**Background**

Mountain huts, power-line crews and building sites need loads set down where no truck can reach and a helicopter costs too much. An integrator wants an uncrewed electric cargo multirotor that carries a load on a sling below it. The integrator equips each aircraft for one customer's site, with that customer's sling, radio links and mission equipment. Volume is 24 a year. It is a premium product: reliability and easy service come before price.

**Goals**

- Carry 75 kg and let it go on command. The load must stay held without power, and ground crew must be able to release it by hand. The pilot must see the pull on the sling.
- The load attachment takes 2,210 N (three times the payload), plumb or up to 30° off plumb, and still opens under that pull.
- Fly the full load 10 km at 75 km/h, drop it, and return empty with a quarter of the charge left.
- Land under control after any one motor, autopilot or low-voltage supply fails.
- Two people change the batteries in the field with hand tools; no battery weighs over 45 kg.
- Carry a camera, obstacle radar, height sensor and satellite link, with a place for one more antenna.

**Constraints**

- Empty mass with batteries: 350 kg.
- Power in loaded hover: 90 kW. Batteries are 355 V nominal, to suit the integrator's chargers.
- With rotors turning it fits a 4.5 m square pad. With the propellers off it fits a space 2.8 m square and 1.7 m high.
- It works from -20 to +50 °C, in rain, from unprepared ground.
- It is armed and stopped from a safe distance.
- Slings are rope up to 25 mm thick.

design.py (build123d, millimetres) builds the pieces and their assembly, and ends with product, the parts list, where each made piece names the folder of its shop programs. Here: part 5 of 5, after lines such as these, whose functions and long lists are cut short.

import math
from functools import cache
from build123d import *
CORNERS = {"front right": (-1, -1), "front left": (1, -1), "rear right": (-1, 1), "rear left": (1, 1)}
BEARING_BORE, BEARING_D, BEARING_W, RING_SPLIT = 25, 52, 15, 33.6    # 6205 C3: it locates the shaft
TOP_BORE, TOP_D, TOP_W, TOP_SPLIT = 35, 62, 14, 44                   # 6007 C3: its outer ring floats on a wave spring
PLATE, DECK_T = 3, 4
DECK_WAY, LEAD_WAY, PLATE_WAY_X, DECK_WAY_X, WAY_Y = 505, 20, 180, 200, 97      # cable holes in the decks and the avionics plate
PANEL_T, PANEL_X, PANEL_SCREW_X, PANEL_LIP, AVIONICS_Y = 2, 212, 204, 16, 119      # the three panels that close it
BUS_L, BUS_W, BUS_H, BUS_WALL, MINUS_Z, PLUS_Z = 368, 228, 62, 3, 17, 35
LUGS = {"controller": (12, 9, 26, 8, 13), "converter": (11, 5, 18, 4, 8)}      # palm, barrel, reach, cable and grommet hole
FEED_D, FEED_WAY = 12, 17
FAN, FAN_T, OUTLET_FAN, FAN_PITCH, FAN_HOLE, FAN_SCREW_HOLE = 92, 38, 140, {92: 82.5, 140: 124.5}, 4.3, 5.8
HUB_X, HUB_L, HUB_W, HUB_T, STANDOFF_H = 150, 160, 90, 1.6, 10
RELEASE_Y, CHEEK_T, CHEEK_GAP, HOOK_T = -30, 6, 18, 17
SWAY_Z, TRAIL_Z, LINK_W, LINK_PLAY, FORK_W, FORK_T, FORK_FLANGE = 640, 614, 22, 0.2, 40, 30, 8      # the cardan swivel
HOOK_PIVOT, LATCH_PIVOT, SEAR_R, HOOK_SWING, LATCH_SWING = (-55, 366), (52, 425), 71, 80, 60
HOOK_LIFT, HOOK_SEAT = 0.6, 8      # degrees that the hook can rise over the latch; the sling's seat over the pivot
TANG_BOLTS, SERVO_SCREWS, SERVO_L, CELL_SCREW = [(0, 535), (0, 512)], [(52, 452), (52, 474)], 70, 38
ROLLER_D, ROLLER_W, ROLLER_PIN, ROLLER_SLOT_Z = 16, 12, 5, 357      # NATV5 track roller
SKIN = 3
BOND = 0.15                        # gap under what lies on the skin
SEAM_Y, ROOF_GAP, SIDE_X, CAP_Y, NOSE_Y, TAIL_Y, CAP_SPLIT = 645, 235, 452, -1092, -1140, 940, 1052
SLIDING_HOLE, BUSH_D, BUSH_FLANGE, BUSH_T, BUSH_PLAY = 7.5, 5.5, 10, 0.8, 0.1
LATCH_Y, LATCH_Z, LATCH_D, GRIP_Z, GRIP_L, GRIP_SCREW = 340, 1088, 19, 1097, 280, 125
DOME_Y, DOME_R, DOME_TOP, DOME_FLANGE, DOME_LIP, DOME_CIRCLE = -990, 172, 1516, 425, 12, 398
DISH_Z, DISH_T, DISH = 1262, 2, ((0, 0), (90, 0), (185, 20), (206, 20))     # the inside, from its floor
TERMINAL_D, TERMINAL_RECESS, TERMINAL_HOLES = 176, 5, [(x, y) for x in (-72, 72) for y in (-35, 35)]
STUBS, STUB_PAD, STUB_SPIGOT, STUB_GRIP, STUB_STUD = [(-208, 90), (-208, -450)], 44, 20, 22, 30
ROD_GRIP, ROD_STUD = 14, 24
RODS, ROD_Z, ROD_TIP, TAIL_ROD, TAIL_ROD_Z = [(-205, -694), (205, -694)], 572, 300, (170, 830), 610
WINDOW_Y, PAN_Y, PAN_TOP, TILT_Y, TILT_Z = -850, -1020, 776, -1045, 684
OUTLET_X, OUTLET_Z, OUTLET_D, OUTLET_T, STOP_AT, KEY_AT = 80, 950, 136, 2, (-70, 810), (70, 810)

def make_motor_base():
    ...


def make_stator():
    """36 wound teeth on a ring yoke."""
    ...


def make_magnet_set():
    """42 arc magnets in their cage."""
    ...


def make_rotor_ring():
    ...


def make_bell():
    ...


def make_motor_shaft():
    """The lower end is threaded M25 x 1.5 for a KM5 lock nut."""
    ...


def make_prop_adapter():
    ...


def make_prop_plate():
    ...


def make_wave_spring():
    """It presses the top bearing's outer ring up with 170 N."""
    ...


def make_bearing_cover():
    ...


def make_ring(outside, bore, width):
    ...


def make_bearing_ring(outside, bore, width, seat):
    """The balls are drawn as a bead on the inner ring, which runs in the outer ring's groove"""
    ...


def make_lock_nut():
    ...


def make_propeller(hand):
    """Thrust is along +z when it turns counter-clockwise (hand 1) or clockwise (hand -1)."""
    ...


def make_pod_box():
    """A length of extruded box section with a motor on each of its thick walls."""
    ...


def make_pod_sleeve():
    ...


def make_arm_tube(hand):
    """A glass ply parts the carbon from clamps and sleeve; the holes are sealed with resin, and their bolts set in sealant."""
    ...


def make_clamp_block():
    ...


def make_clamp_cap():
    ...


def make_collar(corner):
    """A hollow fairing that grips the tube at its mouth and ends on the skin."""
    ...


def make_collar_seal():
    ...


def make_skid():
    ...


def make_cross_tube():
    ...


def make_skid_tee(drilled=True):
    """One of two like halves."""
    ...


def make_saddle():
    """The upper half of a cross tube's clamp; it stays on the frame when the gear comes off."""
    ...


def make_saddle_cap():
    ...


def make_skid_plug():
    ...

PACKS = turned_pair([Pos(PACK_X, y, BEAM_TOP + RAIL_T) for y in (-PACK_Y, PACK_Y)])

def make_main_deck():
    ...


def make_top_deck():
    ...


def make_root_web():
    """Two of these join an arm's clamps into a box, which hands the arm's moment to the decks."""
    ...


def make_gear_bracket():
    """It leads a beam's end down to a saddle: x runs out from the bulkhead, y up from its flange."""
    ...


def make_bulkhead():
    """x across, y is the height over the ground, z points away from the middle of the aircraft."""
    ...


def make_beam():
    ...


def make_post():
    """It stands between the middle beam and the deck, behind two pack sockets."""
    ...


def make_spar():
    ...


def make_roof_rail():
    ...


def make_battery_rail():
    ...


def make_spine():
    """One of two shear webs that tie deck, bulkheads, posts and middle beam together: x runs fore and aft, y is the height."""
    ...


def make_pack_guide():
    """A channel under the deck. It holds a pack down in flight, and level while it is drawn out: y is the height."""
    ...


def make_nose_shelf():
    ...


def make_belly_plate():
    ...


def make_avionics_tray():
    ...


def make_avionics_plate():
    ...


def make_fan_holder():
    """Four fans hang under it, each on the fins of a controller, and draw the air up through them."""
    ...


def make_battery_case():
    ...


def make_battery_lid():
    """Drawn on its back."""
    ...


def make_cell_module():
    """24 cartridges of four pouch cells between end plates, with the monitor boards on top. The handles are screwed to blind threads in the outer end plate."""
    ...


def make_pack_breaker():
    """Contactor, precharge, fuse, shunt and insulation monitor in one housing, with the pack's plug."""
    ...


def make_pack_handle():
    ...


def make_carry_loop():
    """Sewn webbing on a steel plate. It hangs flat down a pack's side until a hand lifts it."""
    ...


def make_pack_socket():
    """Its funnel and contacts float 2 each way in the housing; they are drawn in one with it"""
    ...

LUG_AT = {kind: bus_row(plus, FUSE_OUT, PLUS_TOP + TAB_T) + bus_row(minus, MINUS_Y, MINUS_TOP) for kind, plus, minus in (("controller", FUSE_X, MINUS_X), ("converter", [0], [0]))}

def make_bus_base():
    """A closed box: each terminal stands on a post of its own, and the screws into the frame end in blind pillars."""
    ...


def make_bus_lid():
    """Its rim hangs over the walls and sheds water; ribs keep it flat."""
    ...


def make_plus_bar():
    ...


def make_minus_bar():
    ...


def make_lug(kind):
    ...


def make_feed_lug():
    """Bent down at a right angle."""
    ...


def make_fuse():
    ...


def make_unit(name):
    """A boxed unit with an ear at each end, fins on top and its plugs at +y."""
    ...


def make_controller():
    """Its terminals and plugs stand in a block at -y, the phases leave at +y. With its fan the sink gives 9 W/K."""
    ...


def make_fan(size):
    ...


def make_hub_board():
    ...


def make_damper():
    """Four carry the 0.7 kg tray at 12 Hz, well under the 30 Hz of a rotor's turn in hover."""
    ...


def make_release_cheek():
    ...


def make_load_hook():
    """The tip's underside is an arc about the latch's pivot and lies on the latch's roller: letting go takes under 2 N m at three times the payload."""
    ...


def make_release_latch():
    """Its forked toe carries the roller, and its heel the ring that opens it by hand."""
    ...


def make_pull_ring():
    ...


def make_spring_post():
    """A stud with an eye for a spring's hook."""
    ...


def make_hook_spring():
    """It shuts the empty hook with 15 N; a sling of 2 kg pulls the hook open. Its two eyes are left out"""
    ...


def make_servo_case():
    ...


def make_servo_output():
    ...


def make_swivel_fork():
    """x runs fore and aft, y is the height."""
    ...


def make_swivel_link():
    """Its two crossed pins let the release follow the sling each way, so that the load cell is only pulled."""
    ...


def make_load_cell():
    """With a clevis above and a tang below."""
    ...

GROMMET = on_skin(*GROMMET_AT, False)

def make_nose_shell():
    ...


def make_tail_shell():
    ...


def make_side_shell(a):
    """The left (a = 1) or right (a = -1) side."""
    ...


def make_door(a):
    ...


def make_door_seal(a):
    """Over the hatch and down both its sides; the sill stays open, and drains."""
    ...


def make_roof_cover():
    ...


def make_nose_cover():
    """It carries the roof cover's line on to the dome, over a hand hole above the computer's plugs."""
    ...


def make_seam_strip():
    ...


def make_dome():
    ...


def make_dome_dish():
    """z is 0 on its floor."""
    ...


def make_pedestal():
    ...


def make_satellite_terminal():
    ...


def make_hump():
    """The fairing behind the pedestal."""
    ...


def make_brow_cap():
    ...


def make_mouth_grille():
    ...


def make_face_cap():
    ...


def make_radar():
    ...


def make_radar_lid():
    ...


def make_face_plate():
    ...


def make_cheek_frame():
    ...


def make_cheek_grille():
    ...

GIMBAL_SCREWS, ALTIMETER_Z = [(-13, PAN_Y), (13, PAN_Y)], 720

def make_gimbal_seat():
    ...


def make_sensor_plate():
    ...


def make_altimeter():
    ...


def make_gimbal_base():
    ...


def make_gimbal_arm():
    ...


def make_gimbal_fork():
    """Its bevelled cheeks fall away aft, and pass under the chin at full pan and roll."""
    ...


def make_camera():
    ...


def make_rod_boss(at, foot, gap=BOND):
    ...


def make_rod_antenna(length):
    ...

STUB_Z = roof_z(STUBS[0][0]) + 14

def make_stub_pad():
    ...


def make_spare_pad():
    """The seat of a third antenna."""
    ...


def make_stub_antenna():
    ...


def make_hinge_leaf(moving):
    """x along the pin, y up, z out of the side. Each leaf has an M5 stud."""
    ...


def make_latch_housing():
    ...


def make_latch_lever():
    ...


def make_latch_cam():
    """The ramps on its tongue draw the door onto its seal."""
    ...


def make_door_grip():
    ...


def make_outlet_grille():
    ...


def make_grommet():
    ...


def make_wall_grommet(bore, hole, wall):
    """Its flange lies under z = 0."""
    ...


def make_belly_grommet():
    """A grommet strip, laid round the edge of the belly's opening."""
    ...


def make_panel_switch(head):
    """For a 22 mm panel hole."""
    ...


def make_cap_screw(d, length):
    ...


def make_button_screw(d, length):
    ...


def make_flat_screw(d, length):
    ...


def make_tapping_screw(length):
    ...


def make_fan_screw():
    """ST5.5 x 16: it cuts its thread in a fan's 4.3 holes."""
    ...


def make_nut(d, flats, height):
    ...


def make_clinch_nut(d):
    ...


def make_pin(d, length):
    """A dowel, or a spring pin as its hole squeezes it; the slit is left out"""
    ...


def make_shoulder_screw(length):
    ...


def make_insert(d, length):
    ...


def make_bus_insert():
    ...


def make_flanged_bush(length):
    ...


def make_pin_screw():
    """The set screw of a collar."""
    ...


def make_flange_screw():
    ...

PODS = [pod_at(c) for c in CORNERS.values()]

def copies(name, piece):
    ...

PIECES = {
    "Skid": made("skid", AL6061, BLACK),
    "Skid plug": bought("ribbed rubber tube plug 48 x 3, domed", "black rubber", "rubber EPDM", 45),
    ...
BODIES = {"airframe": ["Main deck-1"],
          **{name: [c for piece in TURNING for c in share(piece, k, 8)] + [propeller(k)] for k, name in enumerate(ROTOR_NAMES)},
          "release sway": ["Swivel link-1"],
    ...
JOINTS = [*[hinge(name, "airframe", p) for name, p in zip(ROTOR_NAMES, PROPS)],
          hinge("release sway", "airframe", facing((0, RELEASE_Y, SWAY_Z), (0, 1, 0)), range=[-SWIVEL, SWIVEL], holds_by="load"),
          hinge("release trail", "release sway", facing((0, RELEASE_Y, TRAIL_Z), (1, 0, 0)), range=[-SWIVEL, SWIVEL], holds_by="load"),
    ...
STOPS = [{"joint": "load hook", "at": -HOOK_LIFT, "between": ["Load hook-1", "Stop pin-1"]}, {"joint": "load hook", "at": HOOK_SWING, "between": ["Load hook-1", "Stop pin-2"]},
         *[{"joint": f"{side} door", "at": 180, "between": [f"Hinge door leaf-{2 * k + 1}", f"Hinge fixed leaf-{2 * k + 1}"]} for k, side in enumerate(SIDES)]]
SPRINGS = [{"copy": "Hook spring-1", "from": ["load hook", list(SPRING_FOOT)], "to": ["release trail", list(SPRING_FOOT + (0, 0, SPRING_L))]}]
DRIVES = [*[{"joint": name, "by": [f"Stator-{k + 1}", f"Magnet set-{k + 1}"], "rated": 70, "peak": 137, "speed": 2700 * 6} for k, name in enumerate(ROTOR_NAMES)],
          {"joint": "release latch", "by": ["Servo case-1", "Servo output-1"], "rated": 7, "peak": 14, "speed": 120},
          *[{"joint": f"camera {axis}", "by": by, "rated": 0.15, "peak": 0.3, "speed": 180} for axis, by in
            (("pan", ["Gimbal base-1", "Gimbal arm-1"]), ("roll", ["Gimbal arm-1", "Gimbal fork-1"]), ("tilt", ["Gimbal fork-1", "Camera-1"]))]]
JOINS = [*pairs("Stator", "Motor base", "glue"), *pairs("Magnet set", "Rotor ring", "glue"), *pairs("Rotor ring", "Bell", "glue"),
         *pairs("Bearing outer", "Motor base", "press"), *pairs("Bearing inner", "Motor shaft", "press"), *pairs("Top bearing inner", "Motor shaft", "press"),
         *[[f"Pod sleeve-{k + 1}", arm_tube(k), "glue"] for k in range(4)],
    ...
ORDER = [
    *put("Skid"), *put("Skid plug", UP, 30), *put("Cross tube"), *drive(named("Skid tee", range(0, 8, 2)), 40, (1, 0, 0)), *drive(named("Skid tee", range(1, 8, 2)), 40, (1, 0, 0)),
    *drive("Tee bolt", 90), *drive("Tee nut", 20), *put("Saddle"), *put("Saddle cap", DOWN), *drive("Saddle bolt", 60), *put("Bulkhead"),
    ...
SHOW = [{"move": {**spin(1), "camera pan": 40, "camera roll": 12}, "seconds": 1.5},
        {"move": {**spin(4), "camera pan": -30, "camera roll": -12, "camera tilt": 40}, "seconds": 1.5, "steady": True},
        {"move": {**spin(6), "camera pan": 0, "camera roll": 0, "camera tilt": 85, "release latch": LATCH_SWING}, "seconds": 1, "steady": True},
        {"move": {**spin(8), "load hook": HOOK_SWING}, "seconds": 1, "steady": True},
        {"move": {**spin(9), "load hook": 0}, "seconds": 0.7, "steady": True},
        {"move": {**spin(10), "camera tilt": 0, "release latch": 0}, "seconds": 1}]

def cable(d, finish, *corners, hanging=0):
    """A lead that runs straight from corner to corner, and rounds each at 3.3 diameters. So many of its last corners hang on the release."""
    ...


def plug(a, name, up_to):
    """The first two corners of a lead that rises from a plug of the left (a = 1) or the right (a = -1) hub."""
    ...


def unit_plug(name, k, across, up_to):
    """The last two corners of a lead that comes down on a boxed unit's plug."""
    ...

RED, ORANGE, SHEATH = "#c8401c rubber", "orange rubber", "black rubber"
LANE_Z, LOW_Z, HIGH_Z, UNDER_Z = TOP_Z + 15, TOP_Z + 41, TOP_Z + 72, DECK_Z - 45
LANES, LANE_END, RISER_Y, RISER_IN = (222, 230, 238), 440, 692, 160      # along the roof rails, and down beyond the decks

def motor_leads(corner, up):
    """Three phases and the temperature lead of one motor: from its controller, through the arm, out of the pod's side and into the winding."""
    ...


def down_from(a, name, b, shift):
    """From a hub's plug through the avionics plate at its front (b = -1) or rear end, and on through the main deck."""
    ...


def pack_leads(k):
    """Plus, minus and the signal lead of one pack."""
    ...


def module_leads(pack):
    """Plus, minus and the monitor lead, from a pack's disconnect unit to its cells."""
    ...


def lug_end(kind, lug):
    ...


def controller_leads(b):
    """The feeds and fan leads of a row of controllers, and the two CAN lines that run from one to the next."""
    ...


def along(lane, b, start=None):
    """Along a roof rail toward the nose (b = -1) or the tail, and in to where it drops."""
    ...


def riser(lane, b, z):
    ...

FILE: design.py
def hub_leads(a):
    """The leads of one hub, but for those to packs, controllers, the release and the other hub."""
    k, inner, outer = a < 0, a * LANES[0], a * LANES[1]
    (plus, minus), (x, z) = (lug_end("converter", lug) for lug in LUG_AT["converter"][k::2]), (KEY_AT, STOP_AT)[k]

    def to_lane(name, lane, b, top):
        return [*plug(a, name, top), (lane, b * 130, top), *along(lane, b, 190)]

    return [*[cable(4, ORANGE, p, (0, a * y, p.Z), (0, a * y, top), *unit_plug("Converter", k, across, top))
              for p, y, top, across in ((plus, DECK_WAY - 3, LOW_Z + 3, -30), (minus, DECK_WAY + 3, LOW_Z + 11, -12))],
            cable(6, SHEATH, *plug(a, "converter", LOW_Z + 12), (a * 99, a * 330, LOW_Z + 12), *unit_plug("Converter", k, 25, LOW_Z + 12)),
            cable(4, SHEATH, *plug(a, "stop receiver", LOW_Z + 13), *unit_plug("Stop receiver", k, 0, LOW_Z + 13)),
            *[cable(4, SHEATH, *plug(a, f"autopilot {n + 1}", HIGH_Z + 6 * n), *unit_plug("Autopilot", 2 - n if a > 0 else n, 12 * a, HIGH_Z + 6 * n)) for n in range(3)],
            cable(6, SHEATH, *to_lane("computer", inner, -1, LOW_Z - 6), riser(inner, -1, 1010), *unit_plug("Mission computer", 0, -18 - 6 * a, 965)),
            cable(6, SHEATH, *to_lane("backup battery", outer, -1, LOW_Z - 6), riser(outer, -1, 1060), *unit_plug("Backup battery", 0, -6 * a, 990)),
            cable(4, SHEATH, *to_lane("outlet fan", inner, 1, LOW_Z - 12), riser(inner, 1, 1090), (a * OUTLET_X, TAIL_Y - 22, 1050), (a * OUTLET_X, TAIL_Y - 22, OUTLET_Z + OUTLET_FAN / 2)),
            cable(4, SHEATH, *to_lane("switches", outer, 1, LOW_Z - 6), riser(outer, 1, 1000), (x, 850, z), (x, TAIL_Y - 34, z))]


def to_release(a):
    """From the left hub to the servo, or from the right one to the load cell, with a bow of slack for the swivel."""
    return [*down_from(a, "payload", a, -3 * a), (a * 150, 0, UNDER_Z), (a * 34, 0, UNDER_Z), (a * 34, 0, 660)]


def from_computer(across, z):
    return reversed(unit_plug("Mission computer", 0, across, z))


def out_of_stub(k):
    return [(*STUBS[k], STUB_Z - STUB_STUD), (*STUBS[k], LANE_Z + 18)]

#         24 V twice, 10 A each, which meet only at the packs' feeds, through diodes: each hub has its own converter, behind a 6 A fuse on the plus bar, and its own outlet of the backup battery, behind a fuse and Schottky diodes.
#         The backup battery stays under 24 V, so it feeds only while a converter is off. The key's first step turns it on; an outlet of the mission computer feeds its charger.
#         Every lead that leaves a hub has a fuse of its own and a latching plug that fits no other kind of socket.
# Rotor motors (8):      a 125 A fuse and two 16 mm2 feeds to each controller (120 A peak), three 10 mm2 phases to the winding, one lead from its two PT1000.
#                        They have no brake and no encoder: the controller reads the rotor's angle from the phases.
# Flight CAN (2):        each line runs from the far controller of the front row through that row, one hub and the rear row, and is terminated in its two end controllers.
#                        Only the autopilots hang on it, by stubs of 0.3 m. Either line flies the aircraft.
# Service CAN (2):       125 kbit/s, terminated on each hub: its packs, the computer, the autopilots, and the release or the load cell.
# Contactors (4):        each hub feeds the coils of all four packs, through one pole of the stop button, one of the key, and the relay of its stop receiver.
#                        A lead between the hubs takes each one's coil feed and 24 V to the other's two packs; diodes on the hubs join them there, so either supply holds all four.
#                        The key and the button lock the aircraft out on the ground. The pilot's stop transmitter closes both relays from a safe distance, and opens them; they stay as they are without a signal.
#                        A pack's lead carries 24 V, ground, service CAN and the coil feed; its disconnect unit precharges, and closes only within 5 V of the bus.
# Release servo:         24 V and CAN from the left hub; the load cell's come from the right one. The pull ring opens the latch without power.
# Fans (10):             eight on the controllers' own outlets draw air up through the fins; one from each hub blows it out at the tail. It comes in at the nose and the belly.
# Autopilots (3):        24 V and both CAN lines from each hub; each feeds its own GNSS receiver, and two of these have a stub antenna. The mission computer too is fed by both hubs.
# Gimbal motors and encoders, radar, altimeter, satellite terminal, radio, tail antenna: one lead each from the mission computer. The radio has both rod antennas.
# Plugs (the motors' lie in the pods) and the ties that hold each lead to the decks and the spines are left out
CABLES = [
    *[lead for corner in CORNERS.values() for up in (1, -1) for lead in motor_leads(corner, up)],
    *[lead for k, pack in enumerate(PACKS) for lead in module_leads(pack) + pack_leads(k)],
    *controller_leads(1), *controller_leads(-1), *hub_leads(1), *hub_leads(-1),
    cable(5, SHEATH, *plug(1, "other hub", LOW_Z + 16), *reversed(plug(-1, "other hub", LOW_Z + 16))),
    *[cable(4, SHEATH, *reversed(unit_plug("Autopilot", k, 0, HIGH_Z + 19)), *unit_plug("Satellite receiver", k, 8, HIGH_Z - 8)) for k in range(3)],
    cable(3, SHEATH, *out_of_stub(0), (-200, 320, LANE_Z + 18), *unit_plug("Satellite receiver", 0, -8, LOW_Z + 4)),
    cable(3, SHEATH, *out_of_stub(1), (-150, -440, LANE_Z + 18), *unit_plug("Satellite receiver", 1, -8, LOW_Z + 4)),
    cable(3, SHEATH, (KEY_AT[0] + 6, TAIL_Y - 34, KEY_AT[1]), (KEY_AT[0] + 6, 850, KEY_AT[1]), riser(LANES[2], 1, 1000), *reversed(along(LANES[2], 1)),
          *along(LANES[2], -1), riser(LANES[2], -1, 1000), *unit_plug("Backup battery", 0, -18, 975)),
    cable(5, SHEATH, *[(x - math.copysign(6, x), y, z) for (x, z), ys in ((KEY_AT, (TAIL_Y - 34, 880)), (STOP_AT, (880, TAIL_Y - 34))) for y in ys]),
    cable(3, SHEATH, *from_computer(-50, 912), (-13, -690, 912), (-40, -725, 935), *unit_plug("Backup battery", 0, 18, 935)),
    cable(5, SHEATH, *to_release(1), (62, 30, 610), (30, 5, 575), (30, 15, 520), (LATCH_PIVOT[0], 100, 510), (LATCH_PIVOT[0], 100, 470),
          (LATCH_PIVOT[0], RELEASE_Y + CHEEK_GAP / 2 + CHEEK_T + SERVO_L, 470), hanging=5),
    cable(4, SHEATH, *to_release(-1), (-50, 35, 620), (0, 30, 580), (0, RELEASE_Y + FORK_W / 2 + 3, 580), hanging=2),
    cable(5, SHEATH, *from_computer(-42, 930), *unit_plug("Radio", 0, 15, 930)),
    cable(5, SHEATH, *from_computer(0, 975), (0, DOME_Y, 1010), (0, DOME_Y, DISH_Z + DISH_T + TERMINAL_RECESS)),
    cable(4, SHEATH, *from_computer(15, 960), (-40, -1030, 940), (0, -1075, 895), (0, -1162, 895)),
    cable(4, SHEATH, *from_computer(30, 948), (0, PAN_Y, 925), (0, PAN_Y, PAN_TOP)),
    cable(4, SHEATH, *from_computer(45, 936), (-110, -820, 936), (0, WINDOW_Y, 850), (0, WINDOW_Y, ALTIMETER_Z + 12)),
    cable(4, SHEATH, *from_computer(-34, 985), riser(-LANES[2], -1, 1030), *reversed(along(-LANES[2], -1)), *along(-LANES[2], 1), riser(-LANES[2], 1, 960),
          (*TAIL_ROD, 740), (*TAIL_ROD, TAIL_ROD_Z + ROD_STUD)),
    cable(4, SHEATH, *reversed(unit_plug("Radio", 0, 0, 925)), (-185, -700, 925), (*RODS[0], 800), (*RODS[0], ROD_Z + ROD_STUD)),
    cable(4, SHEATH, *reversed(unit_plug("Radio", 0, -15, 910)), (175, -690, 910), (175, -690, 800), *[(GROMMET * Pos(0, 0, z)).position for z in (-90, 90)],
          *[(x, RODS[1][1], z) for x, z in ((-15, 486), (55, 447), (140, 465), (175, 520), (RODS[1][0] - 10, ROD_Z - 25))])]


if __name__ == "__main__":
    assembly = Compound(children=[
        *copies("Skid", make_skid()),  # Skid
        *copies("Skid plug", make_skid_plug()),  # Skid plug
        *copies("Cross tube", make_cross_tube()),  # Cross tube
        *copies("Skid tee", make_skid_tee()),  # Skid tee
        *copies("Tee bolt", make_cap_screw(6, 75)),  # Tee bolt
        *copies("Tee nut", make_nut(6, 10, 7)),  # Tee nut
        *copies("Saddle", make_saddle()),  # Saddle
        *copies("Saddle screw", make_cap_screw(6, 40)),  # Saddle screw
        *copies("Saddle cap", make_saddle_cap()),  # Saddle cap
        *copies("Saddle bolt", make_cap_screw(8, 50)),  # Saddle bolt
        *copies("Gear bracket", make_gear_bracket()),  # Gear bracket
        *copies("Bracket screw", make_cap_screw(6, 40)),  # Bracket screw
        *copies("Bulkhead", make_bulkhead()),  # Bulkhead
        *copies("Beam", make_beam()),  # Beam
        *copies("Beam screw", make_cap_screw(6, 20)),  # Beam screw
        *copies("Battery rail", make_battery_rail()),  # Battery rail
        *copies("Rail screw", make_flat_screw(5, 16)),  # Rail screw
        *copies("Rail nut", make_clinch_nut(6)),  # Rail nut
        *copies("Post", make_post()),  # Post
        *copies("Post bolt", make_cap_screw(6, 70)),  # Post bolt
        *copies("Post screw", make_cap_screw(6, 20)),  # Post screw
        *copies("Spine", make_spine()),  # Spine
        *copies("Spine screw", make_cap_screw(5, 10)),  # Spine screw
        *copies("Spine nut", make_clinch_nut(5)),  # Spine nut
        *copies("Spine bolt", make_cap_screw(5, 55)),  # Spine bolt
        *copies("Spine bolt nut", make_nut(5, 8, 6.2)),  # Spine bolt nut
        *copies("Pack socket", make_pack_socket()),  # Pack socket
        *copies("Socket screw", make_cap_screw(5, 60)),  # Socket screw
        *copies("Socket nut", make_nut(5, 8, 6.2)),  # Socket nut
        *copies("Pack guide", make_pack_guide()),  # Pack guide
        *copies("Guide screw", make_cap_screw(5, 6)),  # Guide screw
        *copies("Nose shelf", make_nose_shelf()),  # Nose shelf
        *copies("Shelf screw", make_cap_screw(5, 8)),  # Shelf screw
        *copies("Shelf nut", make_clinch_nut(5)),  # Shelf nut
        *copies("Main deck", make_main_deck()),  # Main deck
        *copies("Deck bolt", make_cap_screw(6, 16)),  # Deck bolt
        *copies("Deck nut", make_nut(6, 10, 7)),  # Deck nut
        *copies("Top deck", make_top_deck()),  # Top deck
        *copies("Spar", make_spar()),  # Spar
        *copies("Spar screw", make_cap_screw(5, 10)),  # Spar screw
        *copies("Roof rail", make_roof_rail()),  # Roof rail
        *copies("Roof rail screw", make_cap_screw(5, 14)),  # Roof rail screw
        *copies("Clamp block", make_clamp_block()),  # Clamp block
        *copies("Block screw", make_cap_screw(8, 25)),  # Block screw
        *copies("Clamp cap", make_clamp_cap()),  # Clamp cap
        *copies("Clamp bolt", make_cap_screw(8, 45)),  # Clamp bolt
        *copies("Root web", make_root_web()),  # Root web
        *copies("Root screw", make_cap_screw(6, 16)),  # Root screw
        *copies("Top deck screw", make_cap_screw(8, 16)),  # Top deck screw
        *copies("Arm pin", make_cap_screw(8, 130)),  # Arm pin
        *copies("Arm pin nut", make_nut(8, 13, 9.2)),  # Arm pin nut
        *copies("Arm tube A", make_arm_tube(1)),  # Arm tube A
        *copies("Arm tube B", make_arm_tube(-1)),  # Arm tube B
        *copies("Collar front right", make_collar(CORNERS["front right"])),  # Collar front right
        *copies("Collar front left", make_collar(CORNERS["front left"])),  # Collar front left
        *copies("Collar rear right", make_collar(CORNERS["rear right"])),  # Collar rear right
        *copies("Collar rear left", make_collar(CORNERS["rear left"])),  # Collar rear left
        *copies("Collar insert", make_insert(6, 12)),  # Collar insert
        *copies("Collar screw", make_pin_screw()),  # Collar screw
        *copies("Collar seal", make_collar_seal()),  # Collar seal
        *copies("Pod sleeve", make_pod_sleeve()),  # Pod sleeve
        *copies("Pod box", make_pod_box()),  # Pod box
        *copies("Sleeve screw", make_cap_screw(5, 25)),  # Sleeve screw
        *copies("Sleeve bolt", make_cap_screw(6, 140)),  # Sleeve bolt
        *copies("Sleeve nut", make_nut(6, 10, 7)),  # Sleeve nut
        *copies("Motor base", make_motor_base()),  # Motor base
        *copies("Stator", make_stator()),  # Stator
        *copies("Bearing outer", make_bearing_ring(BEARING_D, RING_SPLIT + 0.1, BEARING_W, BEARING_D)),  # Bearing outer
        *copies("Bearing inner", make_bearing_ring(RING_SPLIT, BEARING_BORE, BEARING_W, BEARING_BORE)),  # Bearing inner
        *copies("Top bearing outer", make_bearing_ring(TOP_D, TOP_SPLIT + 0.1, TOP_W, TOP_D)),  # Top bearing outer
        *copies("Top bearing inner", make_bearing_ring(TOP_SPLIT, TOP_BORE, TOP_W, TOP_BORE)),  # Top bearing inner
        *copies("Wave spring", make_wave_spring()),  # Wave spring
        *copies("Lock nut", make_lock_nut()),  # Lock nut
        *copies("Bearing cover", make_bearing_cover()),  # Bearing cover
        *copies("Cover screw", make_cap_screw(3, 8)),  # Cover screw
        *copies("Motor screw", make_cap_screw(8, 20)),  # Motor screw
        *copies("Motor shaft", make_motor_shaft()),  # Motor shaft
        *copies("Bell", make_bell()),  # Bell
        *copies("Rotor ring", make_rotor_ring()),  # Rotor ring
        *copies("Ring screw", make_flat_screw(3, 10)),  # Ring screw
        *copies("Magnet set", make_magnet_set()),  # Magnet set
        *copies("Prop adapter", make_prop_adapter()),  # Prop adapter
        *copies("Adapter screw", make_cap_screw(6, 35)),  # Adapter screw
        *copies("Propeller CCW", make_propeller(1)),  # Propeller CCW
        *copies("Propeller CW", make_propeller(-1)),  # Propeller CW
        *copies("Prop plate", make_prop_plate()),  # Prop plate
        *copies("Prop bolt", make_cap_screw(8, 55)),  # Prop bolt
        *copies("Bus base", make_bus_base()),  # Bus base
        *copies("Bus lid", make_bus_lid()),  # Bus lid
        *copies("Pillar insert", make_insert(4, 8)),  # Pillar insert
        *copies("Bus lid screw", make_cap_screw(4, 10)),  # Bus lid screw
        *copies("Bus screw", make_cap_screw(4, 12)),  # Bus screw
        *copies("Bus insert", make_bus_insert()),  # Bus insert
        *copies("Plus bar", make_plus_bar()),  # Plus bar
        *copies("Minus bar", make_minus_bar()),  # Minus bar
        *copies("Fuse", make_fuse()),  # Fuse
        *copies("Converter fuse", make_fuse()),  # Converter fuse
        *copies("Controller lug", make_lug("controller")),  # Controller lug
        *copies("Converter lug", make_lug("converter")),  # Converter lug
        *copies("Feed lug", make_feed_lug()),  # Feed lug
        *copies("Terminal screw", make_cap_screw(6, 16)),  # Terminal screw
        *copies("Controller grommet", make_wall_grommet(*LUGS["controller"][3:], BUS_WALL)),  # Controller grommet
        *copies("Converter grommet", make_wall_grommet(*LUGS["converter"][3:], BUS_WALL)),  # Converter grommet
        *copies("Feed grommet", make_wall_grommet(FEED_D, FEED_WAY, BUS_WALL)),  # Feed grommet
        *copies("Deck grommet", make_wall_grommet(LEAD_WAY - 6, LEAD_WAY, DECK_T)),  # Deck grommet
        *copies("Plate grommet", make_wall_grommet(LEAD_WAY - 6, LEAD_WAY, PANEL_T)),  # Plate grommet
        *copies("Motor controller", make_controller()),  # Motor controller
        *copies("Converter", make_unit("Converter")),  # Converter
        *copies("Autopilot", make_unit("Autopilot")),  # Autopilot
        *copies("Satellite receiver", make_unit("Satellite receiver")),  # Satellite receiver
        *copies("Stop receiver", make_unit("Stop receiver")),  # Stop receiver
        *copies("Mission computer", make_unit("Mission computer")),  # Mission computer
        *copies("Radio", make_unit("Radio")),  # Radio
        *copies("Backup battery", make_unit("Backup battery")),  # Backup battery
        *copies("Controller screw", make_cap_screw(4, 8)),  # Controller screw
        *copies("Unit screw", make_cap_screw(4, 8)),  # Unit screw
        *copies("Unit nut", make_clinch_nut(4)),  # Unit nut
        *copies("Fan", make_fan(FAN)),  # Fan
        *copies("Fan holder", make_fan_holder()),  # Fan holder
        *copies("Fan screw", make_fan_screw()),  # Fan screw
        *copies("Holder screw", make_cap_screw(4, 8)),  # Holder screw
        *copies("Avionics plate", make_avionics_plate()),  # Avionics plate
        *copies("Damper", make_damper()),  # Damper
        *copies("Damper nut", make_clinch_nut(4)),  # Damper nut
        *copies("Avionics tray", make_avionics_tray()),  # Avionics tray
        *copies("Tray screw", make_cap_screw(4, 6)),  # Tray screw
        *copies("Standoff", make_ring(4.2, 3, STANDOFF_H)),  # Standoff
        *copies("Hub board", make_hub_board()),  # Hub board
        *copies("Board screw", make_cap_screw(3, 6)),  # Board screw
        *copies("Battery case", make_battery_case()),  # Battery case
        *copies("Cell module", make_cell_module()),  # Cell module
        *copies("Battery lid", make_battery_lid()),  # Battery lid
        *copies("Pack breaker", make_pack_breaker()),  # Pack breaker
        *copies("Pack handle", make_pack_handle()),  # Pack handle
        *copies("Handle screw", make_button_screw(6, 20)),  # Handle screw
        *copies("Carry loop", make_carry_loop()),  # Carry loop
        *copies("Loop screw", make_button_screw(5, 10)),  # Loop screw
        *copies("Loop nut", make_clinch_nut(5)),  # Loop nut
        *copies("Pack screw", make_button_screw(5, 10)),  # Pack screw
        *copies("Lid screw", make_tapping_screw(9.5)),  # Lid screw
        *copies("Pack lock screw", make_cap_screw(6, 12)),  # Pack lock screw
        *copies("Swivel fork", make_swivel_fork()),  # Swivel fork
        *copies("Swivel link", make_swivel_link()),  # Swivel link
        *copies("Swivel pin", make_shoulder_screw(FORK_W)),  # Swivel pin
        *copies("Swivel washer", make_ring(16, 8.4, 1.6)),  # Swivel washer
        *copies("Swivel nut", make_nut(8, 13, 9.2)),  # Swivel nut
        *copies("Load cell", make_load_cell()),  # Load cell
        *copies("Cell screw", make_cap_screw(6, 20)),  # Cell screw
        *copies("Release cheek", make_release_cheek()),  # Release cheek
        *copies("Load hook", make_load_hook()),  # Load hook
        *copies("Release latch", make_release_latch()),  # Release latch
        *copies("Roller hub", make_ring(8, ROLLER_PIN, ROLLER_W)),  # Roller hub
        *copies("Roller ring", make_ring(ROLLER_D, 8.06, ROLLER_W - 1)),  # Roller ring
        *copies("Roller pin", make_pin(ROLLER_PIN, 16)),  # Roller pin
        *copies("Pull ring", make_pull_ring()),  # Pull ring
        *copies("Spring post", make_spring_post()),  # Spring post
        *copies("Hook spring", make_hook_spring()),  # Hook spring
        *copies("Hook pin", make_shoulder_screw(30)),  # Hook pin
        *copies("Hook washer", make_ring(16, 8.4, 1.6)),  # Hook washer
        *copies("Hook nut", make_nut(8, 13, 9.2)),  # Hook nut
        *copies("Stop pin", make_pin(6, 30)),  # Stop pin
        *copies("Anchor pin", make_pin(6, 30)),  # Anchor pin
        *copies("Servo case", make_servo_case()),  # Servo case
        *copies("Servo output", make_servo_output()),  # Servo output
        *copies("Servo screw", make_cap_screw(4, 12)),  # Servo screw
        *copies("Tang bolt", make_cap_screw(8, 45)),  # Tang bolt
        *copies("Tang nut", make_nut(8, 13, 9.2)),  # Tang nut
        *copies("Belly plate", make_belly_plate()),  # Belly plate
        *copies("Belly grommet", make_belly_grommet()),  # Belly grommet
        *copies("Belly screw", make_tapping_screw(9.5)),  # Belly screw
        *copies("Skirt bush", make_flanged_bush(SKIN + BUSH_PLAY)),  # Skirt bush
        *copies("Skirt screw", make_tapping_screw(9.5)),  # Skirt screw
        *copies("Left side", make_side_shell(1)),  # Left side
        *copies("Right side", make_side_shell(-1)),  # Right side
        *copies("Nose shell", make_nose_shell()),  # Nose shell
        *copies("Tail shell", make_tail_shell()),  # Tail shell
        *copies("Roof cover", make_roof_cover()),  # Roof cover
        *copies("Nose cover", make_nose_cover()),  # Nose cover
        *copies("Nose insert", make_insert(4, 4)),  # Nose insert
        *copies("Nose cover screw", make_button_screw(4, 8)),  # Nose cover screw
        *copies("Left door", make_door(1)),  # Left door
        *copies("Right door", make_door(-1)),  # Right door
        *copies("Left door seal", make_door_seal(1)),  # Left door seal
        *copies("Right door seal", make_door_seal(-1)),  # Right door seal
        *copies("Seam strip", make_seam_strip()),  # Seam strip
        *copies("Seam screw", make_button_screw(4, 8)),  # Seam screw
        *copies("Roof bush", make_flanged_bush(2 * SKIN + BOND + BUSH_PLAY)),  # Roof bush
        *copies("Roof screw", make_button_screw(4, 12)),  # Roof screw
        *copies("Roof insert", make_insert(4, 4)),  # Roof insert
        *copies("Roof end screw", make_button_screw(4, 8)),  # Roof end screw
        *copies("Pedestal", make_pedestal()),  # Pedestal
        *copies("Pedestal screw", make_tapping_screw(16)),  # Pedestal screw
        *copies("Hump", make_hump()),  # Hump
        *copies("Dome dish", make_dome_dish()),  # Dome dish
        *copies("Satellite terminal", make_satellite_terminal()),  # Satellite terminal
        *copies("Dish screw", make_tapping_screw(19)),  # Dish screw
        *copies("Terminal mount screw", make_button_screw(4, 10)),  # Terminal mount screw
        *copies("Dome", make_dome()),  # Dome
        *copies("Dome screw", make_button_screw(4, 8)),  # Dome screw
        *copies("Dome nut", make_clinch_nut(4)),  # Dome nut
        *copies("Brow cap", make_brow_cap()),  # Brow cap
        *copies("Mouth grille", make_mouth_grille()),  # Mouth grille
        *copies("Mouth screw", make_tapping_screw(25)),  # Mouth screw
        *copies("Face cap", make_face_cap()),  # Face cap
        *copies("Radar", make_radar()),  # Radar
        *copies("Radar screw", make_tapping_screw(32)),  # Radar screw
        *copies("Radar lid", make_radar_lid()),  # Radar lid
        *copies("Face plate", make_face_plate()),  # Face plate
        *copies("Cheek frame", make_cheek_frame()),  # Cheek frame
        *copies("Cheek grille", make_cheek_grille()),  # Cheek grille
        *copies("Cheek screw", make_tapping_screw(13)),  # Cheek screw
        *copies("Sensor plate", make_sensor_plate()),  # Sensor plate
        *copies("Chin insert", make_insert(4, 4)),  # Chin insert
        *copies("Chin screw", make_button_screw(4, 8)),  # Chin screw
        *copies("Altimeter", make_altimeter()),  # Altimeter
        *copies("Gimbal seat", make_gimbal_seat()),  # Gimbal seat
        *copies("Gimbal screw", make_cap_screw(4, 10)),  # Gimbal screw
        *copies("Gimbal base", make_gimbal_base()),  # Gimbal base
        *copies("Gimbal arm", make_gimbal_arm()),  # Gimbal arm
        *copies("Gimbal fork", make_gimbal_fork()),  # Gimbal fork
        *copies("Camera", make_camera()),  # Camera
        *copies("Right rod boss", make_rod_boss(RODS[0], ROD_Z)),  # Right rod boss
        *copies("Left rod boss", make_rod_boss(RODS[1], ROD_Z)),  # Left rod boss
        *copies("Tail rod boss", make_rod_boss(TAIL_ROD, TAIL_ROD_Z, BOND / 3)),  # Tail rod boss
        *copies("Grommet", make_grommet()),  # Grommet
        *copies("Rod antenna", make_rod_antenna(ROD_Z - ROD_TIP)),  # Rod antenna
        *copies("Tail antenna", make_rod_antenna(130)),  # Tail antenna
        *copies("Stub pad", make_stub_pad()),  # Stub pad
        *copies("Spare pad", make_spare_pad()),  # Spare pad
        *copies("Stub antenna", make_stub_antenna()),  # Stub antenna
        *copies("Stub nut", make_nut(8, 13, 4)),  # Stub nut
        *copies("Rod nut", make_nut(12, 18, 6)),  # Rod nut
        *copies("Hinge fixed leaf", make_hinge_leaf(0)),  # Hinge fixed leaf
        *copies("Hinge door leaf", make_hinge_leaf(1)),  # Hinge door leaf
        *copies("Hinge nut", make_nut(5, 8, 6.2)),  # Hinge nut
        *copies("Latch housing", make_latch_housing()),  # Latch housing
        *copies("Latch lever", make_latch_lever()),  # Latch lever
        *copies("Latch nut", make_nut(LATCH_D, 24, 4)),  # Latch nut
        *copies("Latch cam", make_latch_cam()),  # Latch cam
        *copies("Cam screw", make_flange_screw()),  # Cam screw
        *copies("Door grip", make_door_grip()),  # Door grip
        *copies("Grip screw", make_tapping_screw(13)),  # Grip screw
        *copies("Outlet grille", make_outlet_grille()),  # Outlet grille
        *copies("Outlet fan", make_fan(OUTLET_FAN)),  # Outlet fan
        *copies("Outlet screw", make_fan_screw()),  # Outlet screw
        *copies("Stop button", make_panel_switch(40)),  # Stop button
        *copies("Arming switch", make_panel_switch(28)),  # Arming switch
        *copies("Switch nut", make_nut(22, 27, 5)),  # Switch nut
    ])

    product = {
        "name": "Coaxial cargo multirotor, 75 kg payload", "yearly": 24, "pieces": PIECES, "bodies": BODIES, "joins": JOINS, "joints": JOINTS, "stops": STOPS,
        "springs": SPRINGS, "drives": DRIVES, "tools": [{"on": "Load hook-1", "at": [0, RELEASE_Y, HOOK_PIVOT[1] + HOOK_SEAT], "payload_kg": 75}], "balances": True,
        "cables": CABLES, "order": ORDER, "show": SHOW, "carries": [{"on": ["Load hook-1"], "newtons": 736}],
        "spec": {"grams": 350000,
                 "volts": 355, "watts": 90000,
                 "loads": [{"on": "Load hook-1", "newtons": 2210, "way": [0, 0, -1], "at": [0, RELEASE_Y, HOOK_PIVOT[1] + HOOK_SEAT]},      # three times the payload
                           {"on": "Load hook-1", "newtons": 2210, "way": [0, 0.5, -0.866], "at": [0, RELEASE_Y, HOOK_PIVOT[1] + HOOK_SEAT]},      # and trailing by 30 degrees
                           {"on": "Pod box-1", "newtons": 2340, "way": [0, 0, 1], "at": list(PODS[0].position)}]},      # a pair of rotors at full thrust
    }
